**Background**
A rental firm hires out spraying drones to rice growers and spraying contractors. Crews change often, the craft are knocked in transport, and fields are too wet for wheeled sprayers. The firm wants a battery-powered multi-rotor drone that sprays liquid and, with the same airframe, spreads granular fertiliser. It is to be a middle-priced product, with about 5,000 built a year.

**Goals**
- Carry 20 litres (20 kg) of liquid, or granules within the same mass.
- Fly fully loaded for 0.14 h, a little over 8 minutes.
- Spray at least 6 L/min in total, with drop size adjustable in flight.
- Spread at least 5 L/min of granules of 2 to 5 mm.
- Treat a strip about 4 m wide in one pass.
- Let one person change the battery and refill or exchange the container without tools. Lifting the container must not empty it over the craft.

**Constraints**
- At most 32 kg ready to fly, with battery and spreading gear but no payload.
- At most 750 mm high, to go under a pickup cover.
- At most 1.5 m wide when packed for transport.
- Works outdoors in pesticide mist and fertiliser dust, and is hosed down after each day's work.
- Lands on rough banks and tracks, fully loaded if a flight is broken off.
- Parts that are often damaged must be replaceable with ordinary hand tools.
- The maker is a normal drone manufacturer. It has its own assembly, electronics and test lines, and suppliers for machining, composites, sheet metal, tube, castings, plastics, rubber, printing and coating.

## Design

**1. What the load asks of the rotors**

I plan for 31 kg ready to fly plus 20 kg of payload. That is 51 × 9.81 = 500 N, or 125 N a rotor with four rotors. Gusts and climbing need a good reserve, so I ask for 215 N a rotor at peak: 860 N in all, 1.7 times the weight.

Six or eight smaller rotors could survive a motor failure, but they add arms, motors and controllers to buy and repair. Four large ones win. A rotor failure therefore brings the craft down, which the rental firm has yet to agree to. The flight computer keeps it within 5 m of the ground, at 7 m/s or less, and inside a mapped area. If a rotor fails, it cuts all motors within 0.5 s, which is to be tested. By then the other three can have pushed the empty craft to 7 + 0.5 × 645/31 = 17.4 m/s. The fall takes about another second, so it comes down within 17.4 × 1.5 = 26 m. The area's edge therefore lies at least 30 m from people, crew included, who go in only when the rotors have stopped.

**2. Rotor size comes from the flight time**

The rotors are 1,016 mm across, on axes 1,188 mm apart both ways. Each needs 5.74 N m at 2,140 rpm in hover, which is 1.29 kW at the shaft. The battery gives about 6.35 kW for all four.

Hover power rises as the diameter falls. With 800 mm rotors it would be 6.35 × 1,016/800 = 8.1 kW. The 48.1 V, 24 Ah pack holds 1,154 Wh. A fifth is kept back, as is usual with lithium polymer, and the other 923 Wh would last 7 minutes, which is too short.

An 18 Ah pack would leave 693 Wh for use, or 0.11 h even with the large rotors. Thirteen 24 Ah cells of about 90 × 205 × 12 mm take 156 of the 165 mm inside the same case, so the bay needn't grow. The added 288 Wh weigh 1.6 kg at 180 Wh/kg of cells, which makes the pack 8.1 kg.

The flight computer counts the charge from the pack's resting voltage and the currents that the speed controllers report. It adds 0.5 A for the electronics and, while they run, 1.2 A for each atomiser, 0.75 A for each pump and 3.3 A for the spreader. It turns for the landing place while the charge still covers the way back and the fifth in reserve.

**3. Fold the blades, not the arms**

Folding arms would pack smaller, but each hinge would sit where the arm bends most and would wear in rental use. With fixed arms and the blades folded inward, the craft is about 1.36 m wide over its controller cases. That is enough, so the arms are bolted. Each blade turns on an 8 mm shouldered bolt between PTFE washers.

**4. Arms and frame**

- The arms are 6061-T6 tube, 40 × 1.5 mm. At peak lift the rear arm sees 215 N × 670 mm at its outer clamp. Over 1,683 mm³ that is 86 MPa, about a third of yield. Carbon tube would save roughly half a kilogram, but the mass limit doesn't need it.
- Two 2 mm aluminium decks lie 50 mm apart, with the arm clamps and extruded channels between them. A single thick plate would need far more metal for the same stiffness. I estimate 41 MPa in the decks in hover, still to be tested.
- A rear outer clamp takes 215 × 795/109 = 1,570 N on two M5 screws. Pegs place the clamps, and pins in the tube walls stop the arms from turning.
- The skids are 24 × 1.5 mm tube in cast sockets, with rubber sleeves where they touch the ground.

**5. Where the heavy things go**

The container sits in the middle, the battery behind it, the electronics ahead, and the pumps below its front. The liquid's centre is about 40 mm ahead of the rotors' centre. That costs each front rotor about 3 N when full (20 × 9.81 × 0.04 / 0.594 / 4). A container under the frame would be lower, but it would need longer legs and couldn't be lifted straight out.

**6. Spraying: one pump and one disc for each rotor**

Pressure nozzles tie drop size to flow. A spinning toothed disc, 58 mm across, sets drop size by speed, and under the rotor it uses the downwash. Each disc has its own peristaltic pump: 2.5 mL a turn × 700 rpm = 1.75 L/min. A diaphragm pump would need valves, whereas a stopped peristaltic pump shuts its own line and can run backwards to drain it.

**7. Spreading: meter first, then blow**

A fluted roller meters 59 cm³ a turn, so 100 rpm gives 5.9 L/min with full flutes. A brush levels the flutes. Behind it the bore clears the roller by 1.5 mm at most, so 2 mm grains can't slip past. A 50 mm fan blows them down a duct to fanned vanes. A sliding gate shuts this path for liquid.

**8. A container that shuts itself**

A blade on the strainer holds the outlet valve open. On lifting, the valve shuts after 14 mm and the spigot leaves its O-ring after 17.5 mm. A dish catches what remains in the spigot. Two quarter-turn latches hold the container and one holds the battery.

**9. Drives: need against supply**

- **Rotor:** 5.74 N m in hover and 9.9 at peak, against 6.5 rated and 11 peak. Two 6002 bearings carry the shaft, and a circlip passes the lift to the lower one.
- **Atomiser:** at 1.5 L/min and 16,000 rpm, flinging the liquid takes 0.025 kg/s × 0.029² × 1,676 = 0.035 N m. The motor is rated 0.03 and peaks at 0.08, so full flow with the finest drops exceeds its continuous rating. It needs a stronger motor, or a speed cap below 13,600 rpm at that flow.
- **Pump:** 0.3 to 0.6 N m by estimate, against 0.36 rated and 0.9 peak.
- **Granule roller:** 1 to 2 N m by estimate, against 1.5 rated and 3 peak. If pump or roller measures above its rating, it needs a stronger gear motor.
- **Fan:** 0.029 N m rated at 36,000 rpm, bought as a unit with its duct.

**10. Making it at 5,000 a year**

- Die-cast A380, mostly drilled afterwards, and turned at the motors' fits: motor mounts, bases, bells, controller cases, clamps, leg sockets and handles. These need draft and even walls.
- Injection moulding: HDPE for the container; PP and PP-GF30 for the wet seat and spreader; PA6-GF30 for blades, pumps, stalks and battery sleeve; ASA for outside covers. Most open edges lean 3° or more where the mould halves shut on each other.
- Laser cutting for the decks, and for the gate, which is then bent.
- Extrusion, sawn and drilled, for beams, webs and the granule roller.
- Bent tube for the skids and feed pipes.
- Bought: motor windings and magnets, gear motors, fan, bearings, O-rings, battery and its socket, radars, antennas, hoses and fasteners.

**11. Cables and hoses**

Hover draws about 132 A (6,350 / 48.1) through AWG4 leads to a heavy-copper bus board. AWG8 pairs take about 33 A through each arm, beside the signal cable and a 6 × 4 mm hose. Inside the tubes they can't be snagged. Soft bushes and braid protect them at edges.

**12. Order of assembly**

1. Fit beams and cross members to the lower deck, then spreader, gate, container seat and pumps.
2. Build each arm complete on the bench, with motor, controller and atomiser.
3. Lay the arms in their lower clamps and add the upper ones.
4. Fit the upper deck with its webs, bus board and battery socket. Add the battery sleeve, bolt the decks together, then fit the skids.
5. Fit radars, tray, electronics, nose and hood.
6. Fit battery, latches, strainer and container, and the propellers last.

**13. Service**

Blades and skids unbolt from outside. Once its lead and hoses are off, a pump drops out with its tube and elbows after two screws, through keyholes in the deck. Changing an arm means lifting the upper deck, the price of clamping the arms between plates.

**14. Check against the brief**

The model that follows still lacks the sealed boards and the other changes named below, which hold up its release.

- Payload of 20 litres: met. Peak lift is 860 N against 500 N, and the container holds more than 20 L.
- Flight of 0.14 h: not yet shown. With a fifth of the charge kept back, 923 Wh at 6.35 kW, plus 0.02 kW for the electronics, last 0.145 h. That is close for an estimated power: at the full 32 kg plus payload, hover would draw 6.54 kW and they would last 0.141 h. Power and usable charge must be measured; if they fall short, the pack needs larger cells within the mass limit.
- Mass up to 32 kg: 31 kg by estimate, or about 31.4 kg with the sealed cases; to be weighed. The parts as drawn come to 29.3 kg, and cables, hoses and the boards' components add about 1.7 kg.
- Height up to 750 mm: met, 676 mm to the filler cap.
- Packed width up to 1.5 m: met, about 1.36 m.
- Spraying 6 L/min: 7.0 L/min by calculation. Pump torque is to be tested, and atomiser heat calls for the stronger motor or the cap.
- Drop size adjustable in flight: met through disc speed, within that heat limit.
- Granules 5 L/min: 5.9 L/min by calculation, to be tested with real fertiliser. If the flutes fill less than 85 %, the roller needs a faster gear motor.
- Strip of 4 m: to be tested.
- Tool-free changes: met for the battery and for refilling in place. A full container weighs over 21 kg, much for one person to lift out, so the firm must say whether two may exchange it.
- Lifting the container without emptying it: met, since the valve shuts before the seal opens. The dish is nearly full afterwards, so a sloping craft may spill a little; it must be made deeper.
- Hosing down: missed under the hood and in the vented nose. The controllers are potted, but the other boards are only coated and their plugs aren't sealed. Hood and nose must be wiped, not hosed. The hub, flight and bus boards must go into sealed cases with membrane vents, their plugs inside and a seal round each cable; their heat then has to be tested. The pump, roller and fan motors, with drivers inside, must be ordered sealed.
- Pesticide mist and fertiliser dust: to be tested. Ammonia from fertiliser can crack the bent brass feed pipes, which must become stainless steel.
- Loaded landings on rough ground: to be tested, once the skids' stress at touchdown is worked out.
- Hand-tool repair: met, though an arm takes long.
- Middle price: not costed; parts and assembly must be priced.

Also open:
- The container's floor slopes less than 30° over most of its area, so it keeps an estimated 1 to 3 L of granules. It must be steeper, unless the firm agrees to tip them out.
- The level sensor trips with 0.2 to 0.6 L of liquid left and doesn't sense granules, which need a sensor of their own.
- The flight computer's mounts ring at 24 Hz. They hardly isolate the 36 Hz of rotor imbalance in loaded hover, so each bell is balanced and blades are paired. With the container empty it is 36 × √(31/51) = 28 Hz, which they can amplify nearly threefold, so softer mounts that ring below 20 Hz are needed.

design.py (build123d, millimetres) builds the pieces and their assembly, and ends with product, the parts list, where each made piece names the folder of its shop programs. Its other words: bodies: what moves as one, the first standing still; joins: how the copies of a body hold; joints: a tree, each at 0 in the pose drawn; stops: copies that meet at the end of a range; followers: pushed along until they touch; springs: their two ends; order: each copy with the way it comes from, and how far; show: about six seconds of the product at work; carries: the load of its use; yearly: how many are made in a year; spec: the ratings, loads, sizes and flows of such a product; drives: what moves each axis; tools: tool points with their payload; balances: it walks, flies, swims or balances; harnesses: wires and cables with their ends, holds and runs, cut to length. Part 1 of 4:

FILE: design.py
"""Agricultural quadcopter of 20 litres, with four rotary atomisers and an air spreader. The nose points to +x."""
import functools
import math
from collections import defaultdict

from build123d import *


# Skeleton
ROTOR_XY, ROTOR_D = 594, 1016
ARM_Z, ARM_D, ARM_WALL = 286, 40, 1.5
ARM_ANGLE = {"Front": 52, "Rear": 146}  # from the nose
CLAMP_AT = {"Front": (532, 620), "Rear": (686, 795)}  # from the rotor's axis
ARM_START, ARM_TAIL = 44, 18  # from the rotor's axis; past the inner clamp
CANT = 3  # the rotors lean inward
ROTORS = [("Front", -1, 1, 0), ("Front", 1, -1, 48), ("Rear", 1, 1, 102), ("Rear", -1, -1, -16)]  # end, side, sense, blade angle
DRAFT, CAST_DRAFT, WALL = 0.6, 2, 2.5
SHUT_OFF, CORNER_R = 3.5, 1  # mouldings: the lean of an open edge, and the radius inside a corner

# Frame
DECK_T, DECK_GAP = 2, 50
EDGE_BREAK = 0.3  # chamfer on the decks' outlines, windows, slots and peg holes, and on the beams' sawn ends; drawn square
LOW_TOP, UP_UNDER = ARM_Z - DECK_GAP / 2, ARM_Z + DECK_GAP / 2
LOW_UNDER, UP_TOP = LOW_TOP - DECK_T, UP_UNDER + DECK_T
TAIL_X, DECK_Y = -274, 208
DECK_EDGE = [(TAIL_X, DECK_Y, 3), (-174, DECK_Y), (-120, 126), (-72, 126), (-64, 192), (-20, 254), (24, 226), (104, 178), (170, 172), (188, DECK_Y), (280, DECK_Y), (306, 162), (306, 90, 4)]
NOSE_EDGE = [(368, 82, 80), (440, 57, 40), (468, 24, 20)]
BEAM_Y, BEAM_W, BEAM_WEB, BEAM_FLANGE, BEAM_HOLE = 114, 12, 3, 6, 7.5
BEAM_FRONT, MIDDLE_X = 100, -106
BEAM_SCREWS, REAR_SCREWS, MIDDLE_SCREWS = (-200, -130, -40, 88), (-168, -70, 70, 168), (-60, 60)
# Webs between the decks carry the front arms and the legs; the decks bear 26 MPa on the ground and 41 MPa in hover, fully loaded
FRONT_WEB, REAR_WEB, WEB_END = (159, 171.5, 126), (-171.5, 147.5, 65), 7  # the middle of its back, and its length
CLAMP_W, CLAMP_BOLT, CLAMP_GAP, CLAMP_WALL = 32, 27, 0.5, 3.5
KEY_D, KEY_HOLE = 5, 5.2  # pin that clocks an arm
CLAMP_PEG, CLAMP_PEG_D, CLAMP_PEG_HOLE = 7, 4, 4.2  # pegs that place a clamp in its deck
TRAY_WINDOW = [(262, 36), (328, 36)]
DECK_WINDOWS = [[(-252, 126), (-184, 126), (-184, 172), (-252, 172)], [(-46, 128), (22, 128), (-30, 166), (-46, 166)]]

# Landing gear
SKID_D, SKID_WALL, SKID_R, SKID_Z = 24, 1.5, 50, 17
LEG_LEAN, KNEE_Z, REAR_LEG_X = 32, 120, -256
LEG_SCREWS, LEG_BOLTS, LEG_START, LEG_SLEEVE, LEG_R = (26, 68), (30, 60), 12, 76, 15.5
FOOT_X, FOOT_L = (-256, 180), 56

# Arm end: x runs outward along the arm from the rotor's axis
POD_R, POD_TOP, POD_FLOOR, POD_PLATE = 57, 31, -47, 4
DOME = [(POD_R, 0), (55.5, 17, 22), (46.5, 34)]
BOWL = [(POD_R, 0), (55, -19, 26), (31, -50)]
COLLAR_X, COLLAR_SCREWS, COLLAR_Y, COLLAR_KEY = -96, (-88, -66), 26, -77
COVER_SCREWS, LEAD_HOLE = [(-12, 43), (-12, -43)], 20
MOTOR_CIRCLE, PHASE_X, PHASE_D, PILOT_D = 56, -31, 14, 36
CASE_X, CASE_END, CASE_Y, CASE_H, PANEL_W, PANEL_H, PANEL_T = 26, 78, 50, 19, 62, 7.5, 1.2
TUB_X, TUB_Y, TUB_RIM, TUB_WALL, RESIN_Z = -8.5, 45, 6, 1.8, 8  # the case's back and its potting
CASE_REAR, CASE_FRONT = [(33, 27), (33, -27)], [(61, 33), (61, -33)]
ESC_X, ESC_Y, ESC_Z, BOARD_T, BOARD_HOLE = (-6, 70), 42, 15, 1.6, 3.2
ESC_SUPPLY, ESC_PHASES, ESC_CAN = (0, 27.5, 9, 4.2, 2), (-1, 0, 14, 3.4, 3), (-2, -23, 2.5, 0.9, 2)  # wire holes: x, y, pitch, size, count
ESC_CANS, ESC_SOCKET = [(10.5, 27.5), (22.5, 27.5), (44.5, 27), (61, 22.6), (61, -22.6), (22.5, -27.5)], (2, -31)
PAD_L, PAD_W, PAD_T, PAD_X = 48, 42, 2, 34

# Motor: z from the mount's face
BASE_R, BASE_T, HUB_R, HUB_TOP, STATOR_Z, STATOR_L, STATOR_D = 46, 4, 20, 50, 16, 28, 83
SHAFT_D, BEARING_D, BEARING_W, BEARING_Z, SHAFT_END = 15, 32, 9, (-1, 41), -4.5
BEARING_SEAT = BEARING_D - 0.02  # N7 for bearing 6002
GROOVE_D, GROOVE_W = 14.3, 1.1  # DIN 471
BELL_R, BELL_Z, BELL_TOP, BELL_BORE, MAGNET_Z, MAGNET_L = 49, 5, 66, 93, 15, 30
SPIGOT_D, SPIGOT_H, ROTOR_CIRCLE, PRELOAD_GAP = 19, 3.5, 36, 0.8
PLATE_T, PLATE_GAP, PIVOT_R, PIVOT_D, ROOT_R, ROOT_T, FOLD, WASHER_T = 4, 16, 38, 8, 15, 13, 111, 1.6
BLADE_Z = BELL_TOP + PLATE_T + PLATE_GAP / 2
# A rotor lifts 125 N at 2140 rpm and 5.74 N m, and 215 N at 2800 rpm and 9.9 N m
# Each bell is balanced with its magnets and shaft to ISO 21940 G2.5, and blades are paired to 0.2 % of their moment
# Blade rows: distance from the pivot, chord, leading edge, thickness, pitch angle, rise
BLADE = [(24, 29, 14.5, 6.2, 0, 0), (42, 36, 16, 6.2, 8, 0), (66, 58, 22, 6.2, 18, 0), (95, 74, 27, 6.2, 21, 0.5), (135, 78, 28, 6, 20, 1.5), (190, 73, 26, 5.5, 17, 3),
         (260, 63, 22, 4.6, 13.5, 4.5), (330, 53, 18, 3.8, 11, 6), (400, 42, 13, 3, 9.5, 8), (445, 32, 7, 2.4, 8.5, 9), (ROTOR_D / 2 - PIVOT_R, 16, -1, 1.8, 8, 9.5)]

# Atomiser: z along the rotor's axis from the arm's
STALK_END, STALK_R, STALK_EAR, DISC_Z, DISC_R = -103, (21.5, 18), 26.5, -118, 29
SPINNER_D, SPINNER_L, SPINNER_SCREWS = 28, 36, 9.5
PIPE_D, PIPE_WALL, PIPE_X, PIPE_TOP, PIPE_DROP, PIPE_R, PIPE_BEND, PIPE_TIP = 4.5, 0.5, -26, -32, 67, 9, 70, 10
PIPE_BEAD, PIPE_BEAD_L = 5.3, 4

# Battery
BATTERY_X, BATTERY_Y, BATTERY_Z = (-215, -114), 88, 78
SLEEVE_Z, SLEEVE_FLANGE, SLEEVE_LEAD, SLEEVE_RELIEF, BAY_PLAY = 216, 3, 2.4, 0.5, 0.4
HEAD_Z = UP_TOP + SLEEVE_FLANGE
LEDGE_X, LEDGE_H, SOCKET_X, SOCKET_SCREW = -250, 11, -236, 40
LATCH_T, LATCH_PLAY, LATCH_NOSE, LATCH_TAIL, LATCH_HEEL, LATCH_TURN, LATCH_SHOULDER = 5, 0.3, 29, 28, 17, 90, 25
DETENT_R, DETENT_ANGLE, DETENT_D, PEG_ANGLE, PEG_D, PLUNGER_GAP, PLUNGER_STROKE = 11, -110, 2.4, 15, 3.6, 0.3, 0.9
ANTENNA_X, ANTENNA_Y = -162, 158

# Container
TANK_PLAN = [(-105, 100), (-155, 103), (-155, 124), (-103, 170), (127, 170), (186, 135), (250, 65)]
THROAT_X, THROAT_Z, THROAT_D, THROAT_BORE, SPIGOT_Z, SPIGOT_LEAD, BEAD_Z = 62, 294, 52, 48, 268, 1.5, 297
TANK_SIDE = [(-170, 402), (28, THROAT_Z), (96, THROAT_Z), (127, 364), (184, 416), (262, 442), (262, 620), (-170, 620)]
TANK_END = [(20, 285), (184, 369), (184, 620)]
ROOF_SIDE = [(-170, 480), (262, 480), (262, 568), (127, 649), (-170, 589)]
ROOF_END = [(184, 480), (184, 567), (70, 668)]
SEAM = [(-165, 551), (-103, 517), (127, 517), (186, 564)]
SEAM_Z, TANK_WALL, TANK_R = 540, 2.2, 8
RIM_W, RIM_T, TONGUE_W, TONGUE_H = 4, 4.5, 2, 2  # the weld flanges
GRIP_W, GRIP_DEPTH, GRIP_Z, GRIP_LIP = 110, 28, 495, 10  # handholds
FILLER = Location((-8, 0, 621.7), (0, -11.4, 0))
COLLAR_H, COLLAR_R, FILLER_R, LUG_W, LUG_R, GASKET_T, CAP_TURN = 25, (88, 76), 60, 24, 65, 2.9, 92
EYE_X, EYE_Z, EYE_D = -96, 634, 6
RUNNER_X, RUNNER_Y = (-92, 140), 92
STANDS, STAND_HALF, STAND_Z, STAND_LEAD, STAND_PLAY = [(-42, 58), (102.5, 67.5)], 13, 263, 20, 0.5  # legs, which also lead it into the deck
CLEAT_X, CLEAT_W, CLEAT_Y = 40, 36, (116.5, 133.5)  # the lugs that it is latched by
GATE_T, GATE_W, GATE_PORT, GATE_TRAVEL = 1.5, 68, 46, 58
GATE_EAR, TAB_X, TAB_W, TAB_H, TAB_SLIT = 43, -140, 60, 18, 2
# The valve shuts after 14 mm of lift, and the spigot leaves its seal after 17.5 mm
VALVE_LIFT, VALVE_SPARE, VALVE_LIP, VALVE_SEAL, STEM_D, STEM_L = 14, 2, 1.8, (54, 42, 2), 5, 58
SPRING_Z, SPRING_L, SPRING_D, SPRING_WIRE, SPRING_COILS, SPRING_FREE = 13, 22, 14, 1.2, 9, 50  # 13 N shut and 27 N open
VALVE_Z, BRIDGE_Z, BRIDGE_Y, BRIDGE_T = BEAD_Z + VALVE_LIFT, 308, 40, 3
LEDGE_Z, LEDGE_D, COMB_R, COMB_TOP, COMB_TEETH, COMB_SLOT = 265, 40, (21.3, 23.1), 279, 40, 1.05
SEAT_R, SEAT_END, SEAT_FLANGE, SEAT_STEP, SEAT_TOP, PORT_Z, PORT_L = 31, 48, 267, 285.5, 291, 273, 10
SEAT_SCREWS = [(THROAT_X + u, v) for u in (-42, 42) for v in (-50, 50)]
PORTS = [(0, -40, -90), (37, -10, 0), (37, 10, 0), (0, 40, 90)]  # from the throat: x, y, heading

# Spreader
SPREADER = [(-106, LOW_UNDER), (-106, 212), (-80, 212), (-80, 68), (-48, 68), (-48, 162, 40), (102, 162), (102, 203), (142, 203), (142, LOW_UNDER)]
SPREADER_Y, SPREADER_WALL, SPREADER_BOSS, SPREADER_PILOT, SPREADER_GRIP = 55, 2, 8, 3.3, 11
ROLLER_Z, ROLLER_R, ROLLER_L, FLUTES = 198, 20.5, 104, 8
ROLLER_RELIEF, BRUSH_AT, BRUSH_BACK, BRUSH_L = 0.2, 8.4, 5, 18  # the brush reaches the lands, and no grain passes between a land and the bore
FAN_X, FAN_Z, FAN_R, FAN_EAR, DRIVE_EAR = 114.5, 230.5, 25, 22.5, 24  # 40 L/s, which is 22 m/s in the duct
SPREADER_SCREWS = SEAT_SCREWS + [(-88, -50), (-88, 50)]
SPREADER_EARS = [(-85, 84, 0), (-43, 84, 180), (-85, 190, 0), (20, 157, 90), (107, 176, 180)]  # x, z, way to the wall

# Pumps, 2.5 mL a turn: z from the motor's face, y up
PUMP_X, PUMP_Y, PUMP_DROP, PUMP_DEPTH, PUMP_CORNER = 176, (-84, -28, 28, 84), 37, 28, 1.5
TRACK_R, TUBE_D, TUBE_BORE, TUBE_R, TUBE_Z = 23, 9.6, 6.4, 18, 16
PINCH_R, PINCH_D, PINCH_L, CARRIER_T, PIN_L, BUSH_D, BUSH_L = 13.4, 14, 14, 3.6, 20, 8, 8
PUMP_COVER_SCREWS, PUMP_MOTOR_SCREWS, PUMP_FOOT_SCREWS = [(-20, -21), (20, -21), (0, 32)], [(-10, 0), (10, 0)], [(-19, -12), (19, -12)]
PUMP_MOTOR_D, PUMP_MOTOR_L, ELBOW_ARM = 28, 66, 16
ELBOW_TURN = (-155, 180, -38, 180, 180, 38, 180, 155)  # from the right side to the left

# Nose. Hood rows: x, half width, crown
HOOD = [(186, 92, 403), (225, 99, 422), (260, 103, 428), (300, 105, 424), (342, 102, 412), (380, 94, 395), (415, 81, 374), (445, 64, 351), (472, 44, 325)]
HOOD_BASE, HOOD_WALL = 205, 2.2
HOOD_EDGE = [(192, 402), (232, 371), (298, 352), (312, 318), (330, 266), (354, 224), (366, 219), (372, 330), (384, 340), (432, 344), (466, 340)]  # the tip ends blunt
HOOD_POSTS, POST_L = [(250, 63), (250, -63), (318, 63), (318, -63)], 80
TRAY_PLAN = [(200, 68), (300, 86, 60), (368, 76, 60), (428, 48, 30), (446, 20)]
TRAY_RIM = [(190, 396), (236, 384), (300, 364), (420, 352), (455, 328)]
TRAY_TOP = UP_TOP + WALL
BOARD_Z, RISER_X, RISER_W, RISER_L = TRAY_TOP + 8, 216, 22, 106
HUB_X, HUB_L, HUB_W = 272, 72, 108
FLIGHT_X, FLIGHT_L, FLIGHT_W, FLIGHT_H, BOARD_MARGIN = 376, 76, 84, 15, 4.5
MOUNT_Z, MOUNT_D, MOUNT_H = TRAY_TOP + 4, 8, 8  # on its four gel mounts the flight computer rings at 24 Hz, under the rotors' 36
FLIGHT_Z = MOUNT_Z + MOUNT_H
BUS_X, BUS_L, BUS_W, BUS_DROP, BUS_LEADS = 362, 56, 136, 8, (-12, 0, 13, 6.3, 2)
ARM_PLUGS, HUB_ROW, LANE_PITCH = (-48, 48, 25, -25), -20, 7
HUB_SOCKETS = ["arm 1", "arm 4", "pump 1", "pump 2", "level", "obstacle radar", "terrain radar", "supply", "fan", "roller", "pump 3", "pump 4", "arm 3", "arm 2"]
HUB_LANES = {name: (k - (len(HUB_SOCKETS) - 1) / 2) * LANE_PITCH for k, name in enumerate(HUB_SOCKETS)}
NOSE_X, NOSE_Z, NOSE_STEP = 268, 199, 307
NOSE_SIDE = [(250, NOSE_Z), (418, NOSE_Z), (440, 229), (480, 276), (480, 340), (250, 340)]
BRACKET_X, BRACKET_Z, BRACKET_W, BRACKET_T, BRACKET_LEGS = 422, 230, 100, 2, (26, 72)
BRACKET_SCREWS, NOSE_REAR, NOSE_FRONT = [(406, 22), (406, -22)], [(294, 55), (294, -55)], [(392, 41), (392, -41)]
RADAR_Z, RADAR_X, RADAR_SCREW, RADAR_PLUG = 279, 382, 20, (15, -16)
HANDLE_AT, HANDLE_TURN, HANDLE_W, HANDLE_SCREWS, HANDLE_THREAD = (92, 159), -9, 26, (26, 141), 12
HANDLE = [(0, -5), (1, 10), (68, 62), (112, 86), (152, 60), (156, -5)]
HANDLE_ARCH = [(42, -1), (90, 36), (122, 36), (130, -1)]
GROMMETS, GROMMET_D = [(256, 70), (256, -70), (128, 146)], 20
# Bridges for cable ties in the decks: x, y, heading
ARM_TIES = [(228, -44, 0), (228, 44, 0), (228, 25, 0), (228, -25, 0)]
MOUTH_TIES = [(126, 100, 132), (126, -100, -132)]
BATTERY_TIES, SENSOR_TIES = [(133, 66, 130), (-56, 84, 0), (SOCKET_X, 62, 90)], [(-6, -66, 90), (126, -86, 20)]
MAIN_TIE, SUPPLY_TIE, RADAR_TIE, SPREADER_TIE = (250, 0, 0), (290, 13, 0), (290, -13, 0), (162, 122, 140)

UP, DOWN = (0, 0, 1), (0, 0, -1)
MIN_Z = (Align.CENTER, Align.CENTER, Align.MIN)


def tan(angle):
    return math.tan(math.radians(angle))


def polar(r, angle):
    return r * math.cos(math.radians(angle)), r * math.sin(math.radians(angle))


def bolt_circle(d, count=4, first=45):
    return [polar(d / 2, first + k * 360 / count) for k in range(count)]


def board_holes(length, width, x=0):
    return [(x + u * (length / 2 - BOARD_MARGIN), v * (width / 2 - BOARD_MARGIN)) for u in (-1, 1) for v in (-1, 1)]


def both(half):
    """A half outline and its mirror image across the x axis."""
    return list(half) + [(p[0], -p[1], *p[2:]) for p in reversed(half)]


def across(half):
    """A half outline and its mirror image across the upright axis."""
    return list(half) + [(-p[0], *p[1:]) for p in reversed(half)]


def frame(u0, u1, v0, v1):
    return [(u0, v0), (u1, v0), (u1, v1), (u0, v1)]


def outline(points, plane=Plane.XY, r=0, inset=0):
    """Sketch of a polygon, moved inward by inset. Corners take r, or the radius that stands third in their point."""
    if sum(a[0] * b[1] - b[0] * a[1] for a, b in zip(points, points[1:] + points[:1])) < 0:
        points = points[::-1]
    corners = []
    for a, b, c in zip(points[-1:] + points[:-1], points, points[1:] + points[:1]):
        come, go = Vector(b[0] - a[0], b[1] - a[1]).normalized(), Vector(c[0] - b[0], c[1] - b[1]).normalized()
        inward = Vector(-come.Y - go.Y, come.X + go.X) / (1 + come.dot(go))
        radius = b[2] if len(b) > 2 else r
        corners.append((Vector(b[0], b[1]) + inward * inset, radius and radius - math.copysign(1, come.cross(go).Z) * inset))
    with BuildSketch(plane) as sketch:
        Polygon(*[(p.X, p.Y) for p, _ in corners], align=None)
        for p, radius in corners:
            if radius > 0:
                fillet(sketch.vertices().sort_by_distance(p)[0], radius)
    return sketch.sketch


def level(z, way=1):
    """A level plane that looks up or down; one that looks down has its y reversed."""
    return Plane((0, 0, z), (1, 0, 0), (0, 0, way))


def pad(points, plane, depth, draft=0, r=0, inset=0, mode=Mode.ADD):
    """Feature: an outline drawn out from its plane, narrowing by the draft."""
    extrude(outline(points, plane, r, inset), amount=depth, taper=draft, mode=mode)


def through(points, plane, r=0, inset=0, half=300, mode=Mode.INTERSECT):
    """Feature: an outline drawn out to both sides of its plane."""
    extrude(outline(points, plane, r, inset), amount=half, both=True, mode=mode)


def turned(points, inset=0, mode=Mode.ADD):
    """Feature: a profile of (r, z) turned about z."""
    revolve(outline(points, Plane.XZ, inset=inset), Axis.Z, mode=mode)


def post(at, d, height, draft=0, way=UP, mode=Mode.ADD):
    """Feature: a round boss, d across at its root and narrowing by the draft."""
    plane, tip = Plane(at, z_dir=way), d / 2 - height * tan(draft)
    add(Solid.make_cone(d / 2, tip, height, plane) if draft else Solid.make_cylinder(d / 2, height, plane), mode=mode)


def hole(at, d, depth, draft=0, way=UP):
    """Feature: a hole, d across at its mouth."""
    post(at, d, depth, draft, way, Mode.SUBTRACT)


def d_bore(z, d, flat, land, lead, way):
    """Feature: the bore for a shaft with a flat toward +y. The flat drives over the whole length: from z it is drafted along way, and the land that grips lies behind."""
    with BuildSketch(level(z)) as sketch:
        Circle(d / 2)
        with Locations((0, flat)):
            Rectangle(d, d, align=(Align.CENTER, Align.MIN), mode=Mode.SUBTRACT)
    extrude(sketch.sketch, amount=-land * way[2], mode=Mode.SUBTRACT)
    extrude(sketch.sketch, amount=lead, dir=way, taper=-DRAFT, mode=Mode.SUBTRACT)


def blended(shell, features, r=CORNER_R):
    """A shell with bosses or ribs on it, rounded at their roots."""
    with BuildPart() as whole:
        add(shell)
        add(features)
        fillet(whole.edges(Select.NEW), r)
    return whole.part


def spot(place, x=0, y=0, z=0):
    return [round(v, 4) for v in (place * Pos(x, y, z)).position]


def heading(place, way=UP):
    return [round(v, 6) for v in (place * Pos(*way)).position - place.position]


def arm_place(end, side):
    return Location((ROTOR_XY if end == "Front" else -ROTOR_XY, side * ROTOR_XY, ARM_Z), (0, 0, side * ARM_ANGLE[end]))


LEAN = Rot(0, -CANT, 0)
MOTOR = LEAN * Pos(0, 0, POD_TOP)
FLIP = Rot(180, 0, 0)
CLAMP_BOLTS = [tuple(spot(arm_place(end, side), -at, v * CLAMP_BOLT)[:2]) for end, side, *_ in ROTORS for at in CLAMP_AT[end] for v in (-1, 1)]
SHARED_X, SKID_Y, _ = spot(arm_place("Front", 1), -CLAMP_AT["Front"][0], CLAMP_BOLT)  # this clamp bolt holds a leg too
FRONT_LEG_X = SHARED_X + LEG_SCREWS[0]
SPACER_BOLTS = [(x, side * SKID_Y) for side in (-1, 1) for x in (FRONT_LEG_X - LEG_SCREWS[1], *(REAR_LEG_X + u for u in LEG_SCREWS))]
FRAME_SCREWS = [(x, side * (BEAM_Y - BEAM_HOLE)) for side in (-1, 1) for x in BEAM_SCREWS] + [(TAIL_X + BEAM_HOLE, y) for y in REAR_SCREWS] + [(MIDDLE_X + BEAM_HOLE, y) for y in MIDDLE_SCREWS]
WEBS = [(piece, length, Location((x, side * y, ARM_Z), (0, 0, turns[side > 0]))) for piece, (x, y, length), turns in (("Front web", FRONT_WEB, (0, 180)), ("Rear web", REAR_WEB, (90, 90))) for side in (-1, 1)]
WEB_SCREWS = [tuple(spot(place, end * (length / 2 - WEB_END), BEAM_HOLE)[:2]) for _, length, place in WEBS for end in (-1, 1)]
CLAMP_PEGS = [tuple(spot(arm_place(end, side), u * CLAMP_PEG - at)[:2]) for end, side, *_ in ROTORS for at in CLAMP_AT[end] for u in (-1, 1)]
HANDLES = [Location((HANDLE_AT[0], side * HANDLE_AT[1], UP_TOP), (0, 0, side * HANDLE_TURN)) for side in (-1, 1)]
PUMPS = [Plane((PUMP_X, y, LOW_UNDER - PUMP_DROP), (0, -1, 0), (-1, 0, 0)).location for y in PUMP_Y]
PUMP_NUTS = [tuple(spot(pump, u, 0, w)[:2]) for pump in PUMPS for u, w in PUMP_FOOT_SCREWS]
ELBOWS = [Location(tuple(spot(pump, u * TUBE_R, 0, TUBE_Z)[:2]), ELBOW_TURN[2 * k + (u < 0)]) for k, pump in enumerate(PUMPS) for u in (1, -1)]
LATCH_X = TAIL_X + BEAM_HOLE
LATCHES = {"battery latch": Pos(LATCH_X, 0, UP_TOP),
           **{name: Location((CLEAT_X, side * (CLEAT_Y[1] + LEDGE_X - LATCH_X), UP_TOP), (0, 0, -90 * side)) for name, side in (("right tank latch", -1), ("left tank latch", 1))}}
TANK_LATCHES = list(LATCHES)[1:]
LATCH_NUTS = [tuple(spot(LATCHES[name])[:2]) for name in TANK_LATCHES]
BAY = frame(BATTERY_X[0] - BAY_PLAY, BATTERY_X[1] + BAY_PLAY, -BATTERY_Y - BAY_PLAY, BATTERY_Y + BAY_PLAY)


# ---------------------------------------------------------------- Frame

def deck(edge, cuts, holes, bridges):
    with BuildPart() as plate:
        with BuildSketch():
            add(outline(both(edge), r=10))
            add(outline(BAY, r=6, inset=-3.4), mode=Mode.SUBTRACT)
            for window in DECK_WINDOWS:
                for side in (-1, 1):
                    add(outline([(x, side * y) for x, y in window], r=5), mode=Mode.SUBTRACT)
            for cut, r in cuts:
                add(outline(cut, r=r), mode=Mode.SUBTRACT)
            for d, places in [(5.5, CLAMP_BOLTS + SPACER_BOLTS), (4.5, FRAME_SCREWS + WEB_SCREWS), (CLAMP_PEG_HOLE, CLAMP_PEGS), (10.5, both([(ANTENNA_X, ANTENNA_Y)])), *holes]:
                with Locations(*places):
                    Circle(d / 2, mode=Mode.SUBTRACT)
            with Locations(*[Location((x, y), angle) * Pos(0, side * 5) for x, y, angle in bridges for side in (-1, 1)]):
                RectangleRounded(6, 3, 1, mode=Mode.SUBTRACT)
        extrude(amount=DECK_T)
    return plate.part


def make_lower_deck():
    holes = [(GATE_PORT, [(THROAT_X, 0)]), (4.5, SPREADER_SCREWS), (5.4, PUMP_NUTS + NOSE_REAR), (GROMMET_D, GROMMETS)]
    with BuildPart() as plate:
        add(deck(DECK_EDGE[:-1], [], holes, ARM_TIES + SENSOR_TIES + [MAIN_TIE, SUPPLY_TIE, RADAR_TIE, SPREADER_TIE]))
        with BuildSketch():  # keyholes, through which a pump comes away with its tube and elbows
            with Locations(*ELBOWS):
                Circle(6)
                SlotCenterPoint((ELBOW_ARM / 2, 0), (ELBOW_ARM - 1, 0), 6)
        extrude(amount=DECK_T, mode=Mode.SUBTRACT)
    return plate.part


def funnel_cut():
    """Its edges guide the container's legs; the bay at the rear leads to the gate's tab."""
    (x0, y0), (x1, y1) = STANDS
    reach = STAND_HALF + STAND_PLAY
    return both([(MIDDLE_X + BEAM_W + 1, 42), (x0 - reach, 42), (x0 - reach, y0 + reach), (x0 + 16, y0 + reach), (x0 + 26, y1 + reach), (x1 + reach, y1 + reach, 10)])


def latch_cuts():
    """For each latch, two holes for its ball and the slot that ends its quarter turn."""
    with BuildSketch() as cuts:
        with Locations(*[Pos(0, 0, -UP_TOP) * place for place in LATCHES.values()]):
            SlotArc(Edge.make_circle(DETENT_R, start_angle=PEG_ANGLE + 0.7, end_angle=PEG_ANGLE + LATCH_TURN - 0.7), PEG_D + 0.3)
            with Locations(*[polar(DETENT_R, DETENT_ANGLE + turn) for turn in (0, LATCH_TURN)]):
                Circle(DETENT_D / 2)
    return cuts.sketch


def make_upper_deck():
    cuts = [(funnel_cut(), 6), (both(TRAY_WINDOW), 8), (frame(SOCKET_X - 10.5, SOCKET_X + 10.5, -30.5, 30.5), 2), (frame(RISER_X - RISER_W / 2 - 2, RISER_X + RISER_W / 2 + 2, -RISER_L / 2 - 2, RISER_L / 2 + 2), 10)]
    handles = [tuple(spot(place, u)[:2]) for place in HANDLES for u in HANDLE_SCREWS]
    holes = [(5.1, [(LATCH_X, 0)]), (4.5, BRACKET_SCREWS + handles), (5.4, HOOD_POSTS + LATCH_NUTS + both([(SOCKET_X, SOCKET_SCREW)])), (4.2, board_holes(BUS_L, BUS_W, BUS_X))]
    with BuildPart() as plate:
        add(deck(DECK_EDGE + NOSE_EDGE, cuts, holes, BATTERY_TIES + MOUTH_TIES))
        extrude(latch_cuts(), amount=DECK_T, both=True, mode=Mode.SUBTRACT)
    return plate.part


BEAM_SECTION = both([(0, DECK_GAP / 2), (BEAM_W, DECK_GAP / 2), (BEAM_W, DECK_GAP / 2 - BEAM_FLANGE), (BEAM_WEB, DECK_GAP / 2 - BEAM_FLANGE, 2)])
BEAMS = {"side": (TAIL_X + BEAM_W + 0.5, BEAM_FRONT, BEAM_SCREWS), "rear": (-DECK_Y + 3, DECK_Y - 3, (*REAR_SCREWS, 0)), "middle": (MIDDLE_SCREWS[0] - 15, MIDDLE_SCREWS[1] + 15, MIDDLE_SCREWS),
         **{piece: (-length / 2, length / 2, (WEB_END - length / 2, length / 2 - WEB_END)) for piece, length, _ in WEBS}}


def beam(start, end, screws):
    """A channel along x, its back at y = 0; the open side is the cable duct."""
    with BuildPart() as channel:
        pad(BEAM_SECTION, Plane.YZ.offset(start), end - start, r=0.6)
        for x in screws:
            hole((x, BEAM_HOLE, -DECK_GAP / 2), 4, DECK_GAP)
    return channel.part


def make_side_beam():
    return beam(*BEAMS["side"])


def make_rear_cross_member():
    return beam(*BEAMS["rear"])


def make_middle_cross_member():
    return beam(*BEAMS["middle"])


def make_front_web():
    return beam(*BEAMS["Front web"])


def make_rear_web():
    return beam(*BEAMS["Rear web"])


def saddle(x0, x1):
    """The solid half round that an arm is bored out of, with draft on its ends."""
    r = ARM_D / 2 + CLAMP_WALL
    with BuildPart() as half:
        post((x0, 0, 0), 2 * r, x1 - x0, way=(1, 0, 0))
        pad(frame(x0, x1, -r - 5, r + 5), level(CLAMP_GAP), r + 1, CAST_DRAFT, mode=Mode.INTERSECT)
    return half.part


def arm_seat(x0, x1, key=None):
    """Feature: the bore for the arm, and the pin that clocks it."""
    hole((x0, 0, 0), ARM_D, x1 - x0, way=(1, 0, 0))
    if key is not None:
        post((key, 0, ARM_D / 2 + 0.5), KEY_D + 0.1, 2.2, 5, DOWN)


def arm_clamp(key):
    height = DECK_GAP / 2 - CLAMP_GAP
    with BuildPart() as clamp:
        add(saddle(-CLAMP_W / 2, CLAMP_W / 2))
        pad(frame(-2.2, 2.2, -CLAMP_BOLT, CLAMP_BOLT), level(CLAMP_GAP), height, CAST_DRAFT)
        for side in (-1, 1):
            post((0, side * CLAMP_BOLT, CLAMP_GAP), 12.5, height, 1.5)
            hole((0, side * CLAMP_BOLT, CLAMP_GAP), 7.2, height, CAST_DRAFT)
            post((side * CLAMP_PEG, 0, DECK_GAP / 2 - 2), CLAMP_PEG_D + 0.35, DECK_T + 1.8, 5)
        arm_seat(-CLAMP_W, CLAMP_W, key)
    return clamp.part


def make_arm_clamp():
    return arm_clamp(None)


def make_keyed_arm_clamp():
    return arm_clamp(0)


def arm_holes(end):
    """Each key hole as its x and the side that it faces; they lie at the ends, where the tube isn't bent."""
    return [(COLLAR_KEY, 1)] + [(-CLAMP_AT[end][1], side) for side in (-1, 1)]


def arm(end):
    length = CLAMP_AT[end][1] + ARM_TAIL - ARM_START
    with BuildPart() as tube:
        post((-ARM_START, 0, 0), ARM_D, length, way=(-1, 0, 0))
        hole((-ARM_START, 0, 0), ARM_D - 2 * ARM_WALL, length, way=(-1, 0, 0))
        for x, side in arm_holes(end):
            hole((x, 0, 0), KEY_HOLE, ARM_D, way=(0, 0, side))
    return tube.part


def make_front_arm():
    return arm("Front")


def make_rear_arm():
    return arm("Rear")


# ---------------------------------------------------------------- Landing gear

LEG_WAY = Vector(polar(1, LEG_LEAN)[1], 0, -polar(1, LEG_LEAN)[0])
LEG_BOSS, SHOULDER_W = 14, 24
SHOULDER = [(-82, 3), (-82, -14, 6), (-30, -25, 40), (2, -40, 40), (22, -60), (30, -52), (-2, 3)]
SHOULDER_POCKET = [(-78, -4, 2), (-78, -11, 2), (-29, -21.5, 43), (4, -37, 43), (12, -45, 2), (20, -36, 2), (0, -4, 2)]


def leg_casting():
    """Its origin is where the leg's axis meets the deck."""
    with BuildPart() as socket:
        pad(SHOULDER, Plane.XZ, SHOULDER_W / 2, CAST_DRAFT)
        pad([(x, -z, r) for x, z, r in SHOULDER_POCKET], Plane((0, -SHOULDER_W / 2, 0), (1, 0, 0), (0, 1, 0)), SHOULDER_W / 2 - 1.5, 3, mode=Mode.SUBTRACT)
        for s in LEG_BOLTS:
            post(LEG_WAY * s, 12, LEG_R + 0.5, CAST_DRAFT, (0, -1, 0))
        mirror(about=Plane.XZ)
        post(LEG_WAY * -12, 2 * LEG_R, LEG_SLEEVE + 12, way=LEG_WAY)
        for u in LEG_SCREWS:
            post((-u, 0, 0), 9, LEG_BOSS + 5, way=DOWN)
        split(bisect_by=Plane.XY, keep=Keep.BOTTOM)
    return socket.part


def make_leg_socket():
    with BuildPart() as socket:
        add(leg_casting())
        for u in LEG_SCREWS:
            hole((-u, 0, 0), 5, LEG_BOSS - 1, way=DOWN)
            hole((-u, 0, 0), 4.2, LEG_BOSS + 1, way=DOWN)
        hole(LEG_WAY * -12, SKID_D + 0.3, LEG_SLEEVE + 12, way=LEG_WAY)
        for s in LEG_BOLTS:
            hole(LEG_WAY * s - Vector(0, 20, 0), 4.5, 40, way=(0, 1, 0))
    return socket.part


def skid_corners():
    """From the rear leg's top to the front leg's."""
    knee = FRONT_LEG_X + (LOW_UNDER - KNEE_Z) * tan(LEG_LEAN)
    out, down = LEG_WAY.X * LEG_START, LOW_UNDER + LEG_WAY.Z * LEG_START
    return [Vector(x, 0, z) for x, z in [(REAR_LEG_X - out, down), (REAR_LEG_X - (LOW_UNDER - SKID_Z) * tan(LEG_LEAN), SKID_Z), (knee - (KNEE_Z - SKID_Z) * tan(LEG_LEAN), SKID_Z), (knee, KNEE_Z), (FRONT_LEG_X + out, down)]]


def skid_holes():
    corners = skid_corners()
    return [end + (near - end).normalized() * (s - LEG_START) for end, near in (corners[:2], corners[:-3:-1]) for s in LEG_BOLTS]


def bent_tube(corners, radius, d, wall):
    with BuildPart() as tube:
        with BuildLine() as path:
            FilletPolyline(*corners, radius=radius)
        with BuildSketch(Plane(corners[0], z_dir=corners[1] - corners[0])):
            Circle(d / 2)
            Circle(d / 2 - wall, mode=Mode.SUBTRACT)
        sweep(path=path.wire())
    return tube.part


def make_skid():
    with BuildPart() as skid:
        add(bent_tube(skid_corners(), SKID_R, SKID_D, SKID_WALL))
        for at in skid_holes():
            hole(at - Vector(0, SKID_D, 0), 4.5, 2 * SKID_D, way=(0, 1, 0))
    return skid.part


def ring(outside, bore, height, z=0):
    with BuildPart() as sleeve:
        post((0, 0, z), outside, height)
        hole((0, 0, z), bore, height)
    return sleeve.part


def make_skid_sleeve():
    return ring(2 * SKID_Z, SKID_D, FOOT_L, -FOOT_L / 2)


# ---------------------------------------------------------------- Arm end

def pod_body(profile, face, wall=0, plate=0):
    """The dome or the bowl, closed by a face that is square to the rotor's axis; with walls, the room inside."""
    with BuildPart() as body:
        rim, shoulder, end = profile
        steep = math.hypot(1, (shoulder[0] - end[0]) / (shoulder[1] - end[1]))
        turned([(0, 0), (rim[0] - wall, 0), (shoulder[0] - wall, shoulder[1] * (1 - wall / 60), shoulder[2] - wall), (end[0] - wall * steep, end[1]), (0, end[1])])
        split(bisect_by=Plane(LEAN * Pos(0, 0, face - math.copysign(plate, face))), keep=Keep.BOTTOM if face > 0 else Keep.TOP)
    return body.part


def case_notch(way):
    """Side view of the opening that the controller takes out of the dome or the bowl."""
    return [(CASE_X - 0.3, -way), (CASE_X - 0.3 + (CASE_H + 1) * tan(SHUT_OFF), way * CASE_H), (CASE_END, way * CASE_H), (CASE_END, -way)]


COLLAR_BOSS, CAP_BOSS, CUP_DEPTH, CUP_X = 12, 7, 6.5, spot(MOTOR, z=-2)[0]
COLLAR_ROOM = ARM_D + 2 * CLAMP_WALL + 0.8


def mount_casting():
    with BuildPart() as inside:
        for side in (-1, 1):
            pad(frame(-60, -43, side * 13 - 2, side * 13 + 2), level(POD_TOP, -1), 18, CAST_DRAFT)
        for x, y in COVER_SCREWS:
            post((x, y, POD_TOP), 9.5, POD_TOP, CAST_DRAFT, DOWN)
            pad(frame(x - 1.8, x + 1.8, *sorted((-y, -1.4 * y))), level(POD_TOP, -1), POD_TOP - 4, CAST_DRAFT)
        for x, y in CASE_REAR:
            post((x, y, POD_TOP + 2), 9, POD_TOP + 2 - CASE_H, CAST_DRAFT, DOWN)
        post((CUP_X, 0, POD_TOP), PILOT_D + 8, CUP_DEPTH + 3, 4, DOWN)
        add(pod_body(DOME, POD_TOP, 1, 1), mode=Mode.INTERSECT)
    with BuildPart() as mount:
        add(pod_body(DOME, POD_TOP))
        add(saddle(COLLAR_X, -ARM_START + 2))
        add(pod_body(DOME, POD_TOP, WALL, POD_PLATE), mode=Mode.SUBTRACT)
        through(case_notch(1), Plane.XZ, mode=Mode.SUBTRACT)
        add(inside.part)
        for x in COLLAR_SCREWS:
            for side in (-1, 1):
                post((x, side * COLLAR_Y, CLAMP_GAP), 10.5, COLLAR_BOSS, CAST_DRAFT)
                pad(frame(x - 2, x + 2, *sorted((side * 15, side * COLLAR_Y))), level(CLAMP_GAP), COLLAR_BOSS, CAST_DRAFT)
        arm_seat(COLLAR_X - 1, -ARM_START + 4, COLLAR_KEY)
        hole((CUP_X, 0, POD_TOP + 2), PILOT_D + 1.2, CUP_DEPTH + 2, 4, DOWN)  # takes the motor's pilot and covers its bearing
    return mount.part


def make_motor_mount():
    axis = heading(MOTOR, DOWN)
    with BuildPart() as mount:
        add(mount_casting())
        for x in COLLAR_SCREWS:
            for side in (-1, 1):
                hole((x, side * COLLAR_Y, CLAMP_GAP), 4, COLLAR_BOSS)
        hole(spot(MOTOR, PHASE_X, 0, 1), PHASE_D, POD_PLATE + 2, way=axis)
        for x, y in bolt_circle(MOTOR_CIRCLE):
            hole(spot(MOTOR, x, y), 4.5, POD_PLATE, way=axis)
        for x, y in COVER_SCREWS:
            hole((x, y, 0), 3, 10.5)
            hole((x, y, 0), 2.5, 12.3)
        for x, y in CASE_REAR:
            hole((x, y, CASE_H), 3, 8)
            hole((x, y, CASE_H), 2.5, 9.3)
    return mount.part


def make_mount_cap():
    with BuildPart() as cap:
        add(saddle(COLLAR_X, -ARM_START - 2))
        for x in COLLAR_SCREWS:
            for side in (-1, 1):
                post((x, side * COLLAR_Y, CLAMP_GAP), 10.5, CAP_BOSS, CAST_DRAFT)
                hole((x, side * COLLAR_Y, CLAMP_GAP), 5.2, CAP_BOSS, 3)
        arm_seat(COLLAR_X - 1, -ARM_START)
    return cap.part


def bore_well(x, y, floor, depth, way, head=7.5, screw=3.4, thick=3):
    """Feature: the room for the head and the shank in a hollow screw boss."""
    hole((x, y, floor + way[2] * thick), head, depth, -1, way)
    hole((x, y, floor), screw, thick, way=way)


def pod_bowl():
    with BuildPart() as bowl:
        add(pod_body(BOWL, POD_FLOOR))
        with BuildPart(mode=Mode.SUBTRACT) as room:
            add(pod_body(BOWL, POD_FLOOR, 2, WALL))
            fillet(room.faces().sort_by(Axis.Z)[0].edges(), 2 * CORNER_R)
    return bowl.part


def pod_moulding():
    pipe = spot(LEAN, PIPE_X, 0, POD_FLOOR + 2)
    with BuildPart() as inside:
        for x, y in COVER_SCREWS:
            post((x, y, 0), 11, 50, -1, DOWN)
        for side in (-1, 1):
            post((spot(LEAN, z=POD_FLOOR + 5)[0], side * STALK_EAR, POD_FLOOR), 7, 11, 1)
        post((pipe[0], 0, pipe[2] - 2), 9.5, 4.5, 1)
        add(pod_body(BOWL, POD_FLOOR, 1, 1), mode=Mode.INTERSECT)
    with BuildPart() as cover:
        add(blended(pod_bowl(), inside.part))
        through(case_notch(-1), Plane.XZ, inset=-0.2, mode=Mode.SUBTRACT)
        hole((-ARM_START + 2, 0, 0), COLLAR_ROOM, 30, way=(-1, 0, 0))
        for x, y in COVER_SCREWS:
            bore_well(x, y, 0, 50, DOWN, head=7)
    return cover.part


def make_pod_cover():
    with BuildPart() as cover:
        add(pod_moulding())
        hole(spot(LEAN, z=POD_FLOOR - 1), LEAD_HOLE, WALL + 2, way=heading(LEAN))
        hole(spot(LEAN, PIPE_X, 0, POD_FLOOR - 1), PIPE_D + 0.05, 8, way=heading(LEAN))
        for side in (-1, 1):
            hole(spot(LEAN, 0, side * STALK_EAR, POD_FLOOR - 1), 2.3, 14, way=heading(LEAN))
    return cover.part


CASE_PLAN = [(CASE_X - 30, CASE_Y), (CASE_END, CASE_Y - 1, 16)]
FIN_X, FIN_PITCH = (56, 69), 6


def case_side(back=0):
    """Side view of what lies outboard of the seam with the pod."""
    return [(CASE_X - back, -1), (CASE_X - back + (CASE_H + 3) * tan(SHUT_OFF), CASE_H + 2), (CASE_END + 2, CASE_H + 2), (CASE_END + 2, -1)]


def case_body(wall=0):
    with BuildPart() as body:
        pad(both(CASE_PLAN), Plane.XY, CASE_H - wall, CAST_DRAFT, inset=wall)
        fillet(body.edges().group_by(Axis.Z)[-1].filter_by(lambda e: e.center().X > CASE_X - 20), 10 - wall)
        through(case_side(4 * wall), Plane.XZ)
    return body.part


def tub_body(wall=0):
    """The case's back, which lies inside the dome and closes it to a tub."""
    with BuildPart() as body:
        pad(both([(TUB_X, TUB_Y, 10), (CASE_X + 8 + 3 * wall, TUB_Y)]), level(TUB_RIM), CASE_H - TUB_RIM - (WALL if wall else 0), CAST_DRAFT, inset=wall)
        fillet(body.edges().group_by(Axis.Z)[-1].filter_by(lambda e: e.center().X < CASE_X), 1.5 if wall else 4)
    return body.part


def end_panel():
    """The raised oval on the outer end; case and cover each carry half of it."""
    with BuildPart() as panel:
        pad(frame(CASE_END - 1.5, CASE_END + PANEL_T, -PANEL_W, PANEL_W), Plane.XY, PANEL_H, CAST_DRAFT)
        through(across([(PANEL_W / 2, 0), (PANEL_W / 2 - 0.4, PANEL_H, 6.5)]), Plane.YZ)
    return panel.part


def case_room():
    with BuildPart() as room:
        add(case_body(WALL))
        pad(frame(CASE_X - 20, CASE_X + WALL, -2 * CASE_Y, 2 * CASE_Y), level(TUB_RIM), CASE_H, -CAST_DRAFT, mode=Mode.SUBTRACT)
        add(tub_body(TUB_WALL))
        pad(frame(ESC_X[0] + 1.5, PAD_X - PAD_L / 2 - 3.5, 5 - ESC_Y, ESC_Y - 5), level(CASE_H - WALL), 0.7, 10, r=3)  # room over the wires' soldered ends
    return room.part


def case_casting():
    """The finned upper half, which is the board's heat sink and the tub that it is potted in."""
    with BuildPart() as case:
        add(case_body())
        add(tub_body())
        add(end_panel())
        add(case_room(), mode=Mode.SUBTRACT)
        for k in range(-4, 5):
            pad(frame(*FIN_X, k * FIN_PITCH - 1.1, k * FIN_PITCH + 1.1), level(CASE_H - 1), 4.5, 3)
        for x, y in CASE_FRONT + CASE_REAR:
            post((x, y, CASE_H - 1), 7.4, CASE_H - 1 - ESC_Z, 3, DOWN)
        for x, y in CASE_FRONT:
            post((x, y, CASE_H - 1), 7.4, 4.5, 3)
        for side in (-1, 1):  # ribs that place the thermal pad
            pad(frame(PAD_X - 6, PAD_X + 6, side * (PAD_W / 2 + 1) - 0.8, side * (PAD_W / 2 + 1) + 0.8), level(CASE_H - WALL, -1), 0.7, 5)
            pad(frame(PAD_X + side * (PAD_L / 2 + 1) - 0.8, PAD_X + side * (PAD_L / 2 + 1) + 0.8, -6, 6), level(CASE_H - WALL, -1), 0.7, 5)
    return case.part


def make_controller_case():
    with BuildPart() as case:
        add(case_casting())
        for x, y in CASE_FRONT:
            hole((x, y, ESC_Z), 3, 10)
        for x, y in CASE_REAR:
            hole((x, y, ESC_Z), 3.4, 10)
    return case.part


COVER_GRIP = 7


def make_controller_cover():
    """Drawn like the case; it is fitted upside down, and drains through its open back."""
    board = BOARD_T - ESC_Z
    with BuildPart() as cover:
        add(case_body())
        add(end_panel())
        add(case_body(2), mode=Mode.SUBTRACT)
        for x, y in CASE_FRONT:
            post((x, y, board + COVER_GRIP - 1.5), 9.8, CASE_H - board - COVER_GRIP + 0.5, -DRAFT)
            post((x, y, board), 7, COVER_GRIP - 1, -1)
            hole((x, y, board + COVER_GRIP), 6.4, 40, -DRAFT)
            hole((x, y, board), 3.4, COVER_GRIP, -DRAFT)
    return cover.part


def board(edge, holes, *wire_rows):
    with BuildPart() as laminate:
        pad(edge, Plane.XY, BOARD_T, r=3)
        for x, y in holes:
            hole((x, y, 0), BOARD_HOLE, BOARD_T)
        for x, y, pitch, d, count in wire_rows:
            for k in range(count):
                hole((x, y + (k - (count - 1) / 2) * pitch, 0), d, BOARD_T)
    return laminate.part


def plain_board(length, width, *wire_rows):
    return board(frame(-length / 2, length / 2, -width / 2, width / 2), board_holes(length, width), *wire_rows)


ESC_EDGE = both([(ESC_X[0], ESC_Y, 8), (ESC_X[1], ESC_Y - 1, 10)])


def make_controller_board():
    return board(ESC_EDGE, CASE_FRONT + CASE_REAR, ESC_SUPPLY, ESC_PHASES, ESC_CAN)


def make_potting():  # only the layer over the parts is drawn
    """Resin fills the case once the leads are soldered. Plugs keep it off the screws and the atomiser's socket."""
    deep = ESC_Z - BOARD_T - 3 - RESIN_Z
    with BuildPart() as resin:
        add(case_room())
        pad(frame(TUB_X, CASE_END, -CASE_Y, CASE_Y), level(RESIN_Z), deep, mode=Mode.INTERSECT)
        for x, y in CASE_FRONT + CASE_REAR:
            hole((x, y, RESIN_Z), 7.6, deep)
        for x, y, pitch, d, count in (ESC_SUPPLY, ESC_PHASES, ESC_CAN):
            for k in range(count):
                hole((x, (k - (count - 1) / 2) * pitch - y, RESIN_Z), 1.7 * d + 0.6, deep)
        for (x, y), length, width in [(at, 10.6, 10.6) for at in ESC_CANS] + [((ESC_SOCKET[0] + 2, ESC_SOCKET[1] - 0.5), 9, 5.8)]:
            pad(frame(x - length / 2, x + length / 2, -y - width / 2, -y + width / 2), level(RESIN_Z), deep, mode=Mode.SUBTRACT)
    return resin.part


def make_thermal_pad():
    with BuildPart() as sheet:
        pad(frame(-PAD_L / 2, PAD_L / 2, -PAD_W / 2, PAD_W / 2), Plane.XY, PAD_T, r=2)
    return sheet.part


# ---------------------------------------------------------------- Motor and rotor

PILOT_H, BASE_BOSS, SHOULDER_R, WEB_R, WEB_LEAN, HUB_PLAY = 3, 9, 21.5, 14, 0.5, 0.04


def make_motor_base():
    seat = BEARING_SEAT / 2
    with BuildPart() as base:
        turned([(seat + 0.4, -PILOT_H), (PILOT_D / 2 - 0.4, -PILOT_H), (PILOT_D / 2, 0.4 - PILOT_H), (PILOT_D / 2, 0), (BASE_R, 0), (BASE_R, BASE_T), (SHOULDER_R + 0.5, BASE_T, 1), (SHOULDER_R, STATOR_Z), (HUB_R - HUB_PLAY / 2, STATOR_Z),
                (HUB_R - HUB_PLAY / 2, HUB_TOP - 0.5), (HUB_R - HUB_PLAY / 2 - 0.5, HUB_TOP), (seat + 0.4, HUB_TOP), (seat, HUB_TOP - 0.4), (seat, BEARING_Z[1]), (WEB_R, BEARING_Z[1]),
                (WEB_R - WEB_LEAN, (sum(BEARING_Z) + BEARING_W) / 2), (WEB_R, BEARING_Z[0] + BEARING_W), (seat, BEARING_Z[0] + BEARING_W), (seat, 0.4 - PILOT_H)])
        base_bosses()
        for x, y in bolt_circle(MOTOR_CIRCLE):
            hole((x, y, 0), 4, BASE_BOSS)
    return base.part


def base_bosses():
    """Feature: the cast screw bosses, the way for the phase wires and the air holes."""
    for x, y in bolt_circle(MOTOR_CIRCLE):
        post((x, y, BASE_T - 1), 9, BASE_BOSS - BASE_T + 1, 3)
    for x, y in bolt_circle(-2 * PHASE_X, first=0):
        hole((x, y, BASE_T + 1), PHASE_D + 0.5, BASE_T + 2, 3, DOWN)


BELL_ROOF, BELL_BOSS, BELL_DRAFT, BELL_STOCK = 3, 9, 1, 0.5

def bell_casting():
    """Its rim and its top have stock for facing."""
    lean, nose = (BELL_TOP - BELL_Z) * tan(BELL_DRAFT), HUB_TOP + PRELOAD_GAP
    with BuildPart() as bell:
        turned([(0, nose), (10, nose), (11, BELL_TOP - BELL_ROOF, 1.5), (BELL_BORE / 2 - 0.4 - lean, BELL_TOP - BELL_ROOF, 1), (BELL_BORE / 2 - 0.4, BELL_Z - BELL_STOCK), (BELL_R, BELL_Z - BELL_STOCK),
                (BELL_R - lean, BELL_TOP + BELL_STOCK, 3), (0, BELL_TOP + BELL_STOCK)])
        for x, y in bolt_circle(ROTOR_CIRCLE):
            post((x, y, BELL_TOP - 1), 9, BELL_BOSS - 1, 3, DOWN)
        for x, y in bolt_circle(2 * PIVOT_R - 4, 8, 0):
            hole((x, y, BELL_TOP + 1), 16.6, BELL_ROOF + 2, 3, DOWN)  # air holes; two take the pivot nuts
        hole((0, 0, BELL_TOP + BELL_STOCK), SHAFT_D - 1, BELL_TOP + BELL_STOCK - nose, CAST_DRAFT, DOWN)
    return bell.part


def make_motor_bell():
    with BuildPart() as bell:
        add(bell_casting())
        turned(frame(0, BELL_R + 1, BELL_Z, BELL_TOP), mode=Mode.INTERSECT)
        turned([(20, BELL_Z), (BELL_BORE / 2 + 0.5, BELL_Z), (BELL_BORE / 2, BELL_Z + 0.5), (BELL_BORE / 2, MAGNET_Z + MAGNET_L), (20, MAGNET_Z + MAGNET_L)], mode=Mode.SUBTRACT)
        hole((0, 0, HUB_TOP), SHAFT_D, BELL_TOP)
        for x, y in bolt_circle(ROTOR_CIRCLE):
            hole((x, y, BELL_TOP), 4, BELL_BOSS, way=DOWN)
    return bell.part


SHAFT_PRESS, CENTRE_HOLE = 0.04, 2.5


def make_motor_shaft():
    r, tight, top = SHAFT_D / 2, (SHAFT_D + SHAFT_PRESS) / 2, BELL_TOP + SPIGOT_H
    with BuildPart() as shaft:
        turned([(0, SHAFT_END + CENTRE_HOLE), (CENTRE_HOLE * tan(30), SHAFT_END), (r - 0.5, SHAFT_END), (r, SHAFT_END + 0.5), (r, HUB_TOP + 1), (tight, HUB_TOP + 2), (tight, BELL_TOP), (SPIGOT_D / 2, BELL_TOP), (SPIGOT_D / 2, top), (0, top)])
        turned(frame(GROOVE_D / 2, SHAFT_D, BEARING_Z[0] - GROOVE_W, BEARING_Z[0]), mode=Mode.SUBTRACT)
    return shaft.part


PLATE_EDGE = both([(-PIVOT_R - 16, 12, 10), (0, 26, 40), (PIVOT_R + 16, 12, 10)])
PLATE_HOLES = [(SPIGOT_D + 0.2, (0, 0))] + [(PIVOT_D + 0.1, (side * PIVOT_R, 0)) for side in (-1, 1)] + [(4.5, at) for at in bolt_circle(ROTOR_CIRCLE)]


def make_blade_clamp():
    with BuildPart() as plate:
        pad(PLATE_EDGE, Plane.XY, PLATE_T)
        for d, (x, y) in PLATE_HOLES:
            hole((x, y, 0), d, PLATE_T)
    return plate.part


EDGE_LAND, CAMBER, CHORD_STEPS = 0.9, 0.04, (0, 0.03, 0.1, 0.22, 0.4, 0.6, 0.8, 1)
NECK_LANDS = {BLADE[0]: 5.6, BLADE[1]: 3.6, BLADE[2]: 1.5}  # toward the root the edges thicken, and the section fills out to a bar


def aerofoil(row, sense, face):
    """Points of a blade's section from the leading edge back: face 1 is its back, -1 its underside, 0 its mean line."""
    x, chord, lead, thick, pitch, rise = row
    cos, sin = polar(1, pitch)
    points, land = [], NECK_LANDS.get(row, EDGE_LAND)
    for s in CHORD_STEPS:
        u, camber = lead - s * chord, 4 * CAMBER * chord * s * (1 - s) * min(pitch / 6, 1)
        half = land / 2 + (thick - land) * 1.3 * math.sqrt(s) * (1 - s)
        points.append((x, sense * u * cos, rise + u * sin + camber + face * half))
    return points


ROOT_END, ROOT_RAMP = 30, 16  # the root runs out into the neck
ROOT_PLAN = [(-ROOT_R, ROOT_R, ROOT_R - 2), (ROOT_END, ROOT_R, 4)]


def blade(sense):
    """Its origin is the pivot."""
    sections = []
    for row in BLADE:
        back, under = aerofoil(row, sense, 1), aerofoil(row, sense, -1)
        steps = [math.sqrt(s) for s in CHORD_STEPS]
        curves = [Edge.make_spline([Vector(p) for p in side], parameters=steps) for side in (back, under)]
        sections.append(Face(Wire([curves[0], Edge.make_line(back[-1], under[-1]), curves[1], Edge.make_line(under[0], back[0])])))
    with BuildPart() as root:
        pad(both(ROOT_PLAN), Plane.XY, ROOT_T / 2, 1)
        through([(ROOT_R - 1, ROOT_T / 2), (ROOT_END, ROOT_T / 2 - (ROOT_END - ROOT_R + 1) * tan(ROOT_RAMP)), (ROOT_END, ROOT_T / 2)], Plane.XZ, mode=Mode.SUBTRACT)
        with BuildPart(mode=Mode.SUBTRACT):  # pockets between the eye, the rim and the ribs; their floors run out toward the neck
            with BuildSketch(level(ROOT_T / 2, -1)):
                add(outline(both([ROOT_PLAN[0], (ROOT_END - 1, ROOT_R)]), inset=WALL))
                Circle(PIVOT_D / 2 + 3, mode=Mode.SUBTRACT)
                for angle in (0, 60, 120):
                    Rectangle(4 * ROOT_R, 2.2, rotation=angle, mode=Mode.SUBTRACT)
            extrude(amount=ROOT_T / 2 - 1.7, taper=2)
            through([(ROOT_R - 1, 1.7), (ROOT_END, 1.7), (ROOT_END, 2.7), (BLADE[0][0] - 1, 2.7)], Plane.XZ, mode=Mode.SUBTRACT)
        mirror(about=Plane.XY)
        hole((0, 0, -ROOT_T), PIVOT_D + 0.2, 2 * ROOT_T)
    with BuildPart() as whole:
        loft(sections)
        add(root.part)
    return whole.part


def make_blade_ccw():
    return blade(1)


def make_blade_cw():
    return blade(-1)


# ---------------------------------------------------------------- Atomiser

def stalk_room():
    top, end = STALK_R
    return round_part([(0, STALK_END + WALL), (end - 2, STALK_END + WALL, 1), (end - 1.4, POD_FLOOR - 22), (top - 1.6, POD_FLOOR), (0, POD_FLOOR)])


def make_atomiser_stalk():
    top, end = STALK_R
    cup = round_part([(0, STALK_END), (end, STALK_END, 3), (end + 0.6, POD_FLOOR - 22), (top, POD_FLOOR - 4), (top + 0.1, POD_FLOOR), (0, POD_FLOOR)])
    with BuildPart() as ribs:
        pad(frame(-5, 5, -STALK_EAR - 4.5, STALK_EAR + 4.5), level(POD_FLOOR, -1), WALL, 1, r=4.5)
        for side in (-1, 1):  # ribs that guard the feed pipe
            pad(frame(PIPE_X - 3.2, 2 - end, side * 3.7 - 1.3, side * 3.7 + 1.3), level(POD_FLOOR, -1), POD_FLOOR - STALK_END - 5, DRAFT)
    with BuildPart() as stalk:
        add(blended(cup, ribs.part))
        add(stalk_room(), mode=Mode.SUBTRACT)
        hole((0, 0, STALK_END), 10.2, WALL)
        hole((SPINNER_D / 2 - 0.4, 0, STALK_END), 2.4, WALL)  # drain
        for side in (-1, 1):
            hole((0, side * SPINNER_SCREWS, STALK_END), 3.4, WALL)
            hole((0, side * STALK_EAR, POD_FLOOR), 3.4, WALL, way=DOWN)
    return stalk.part
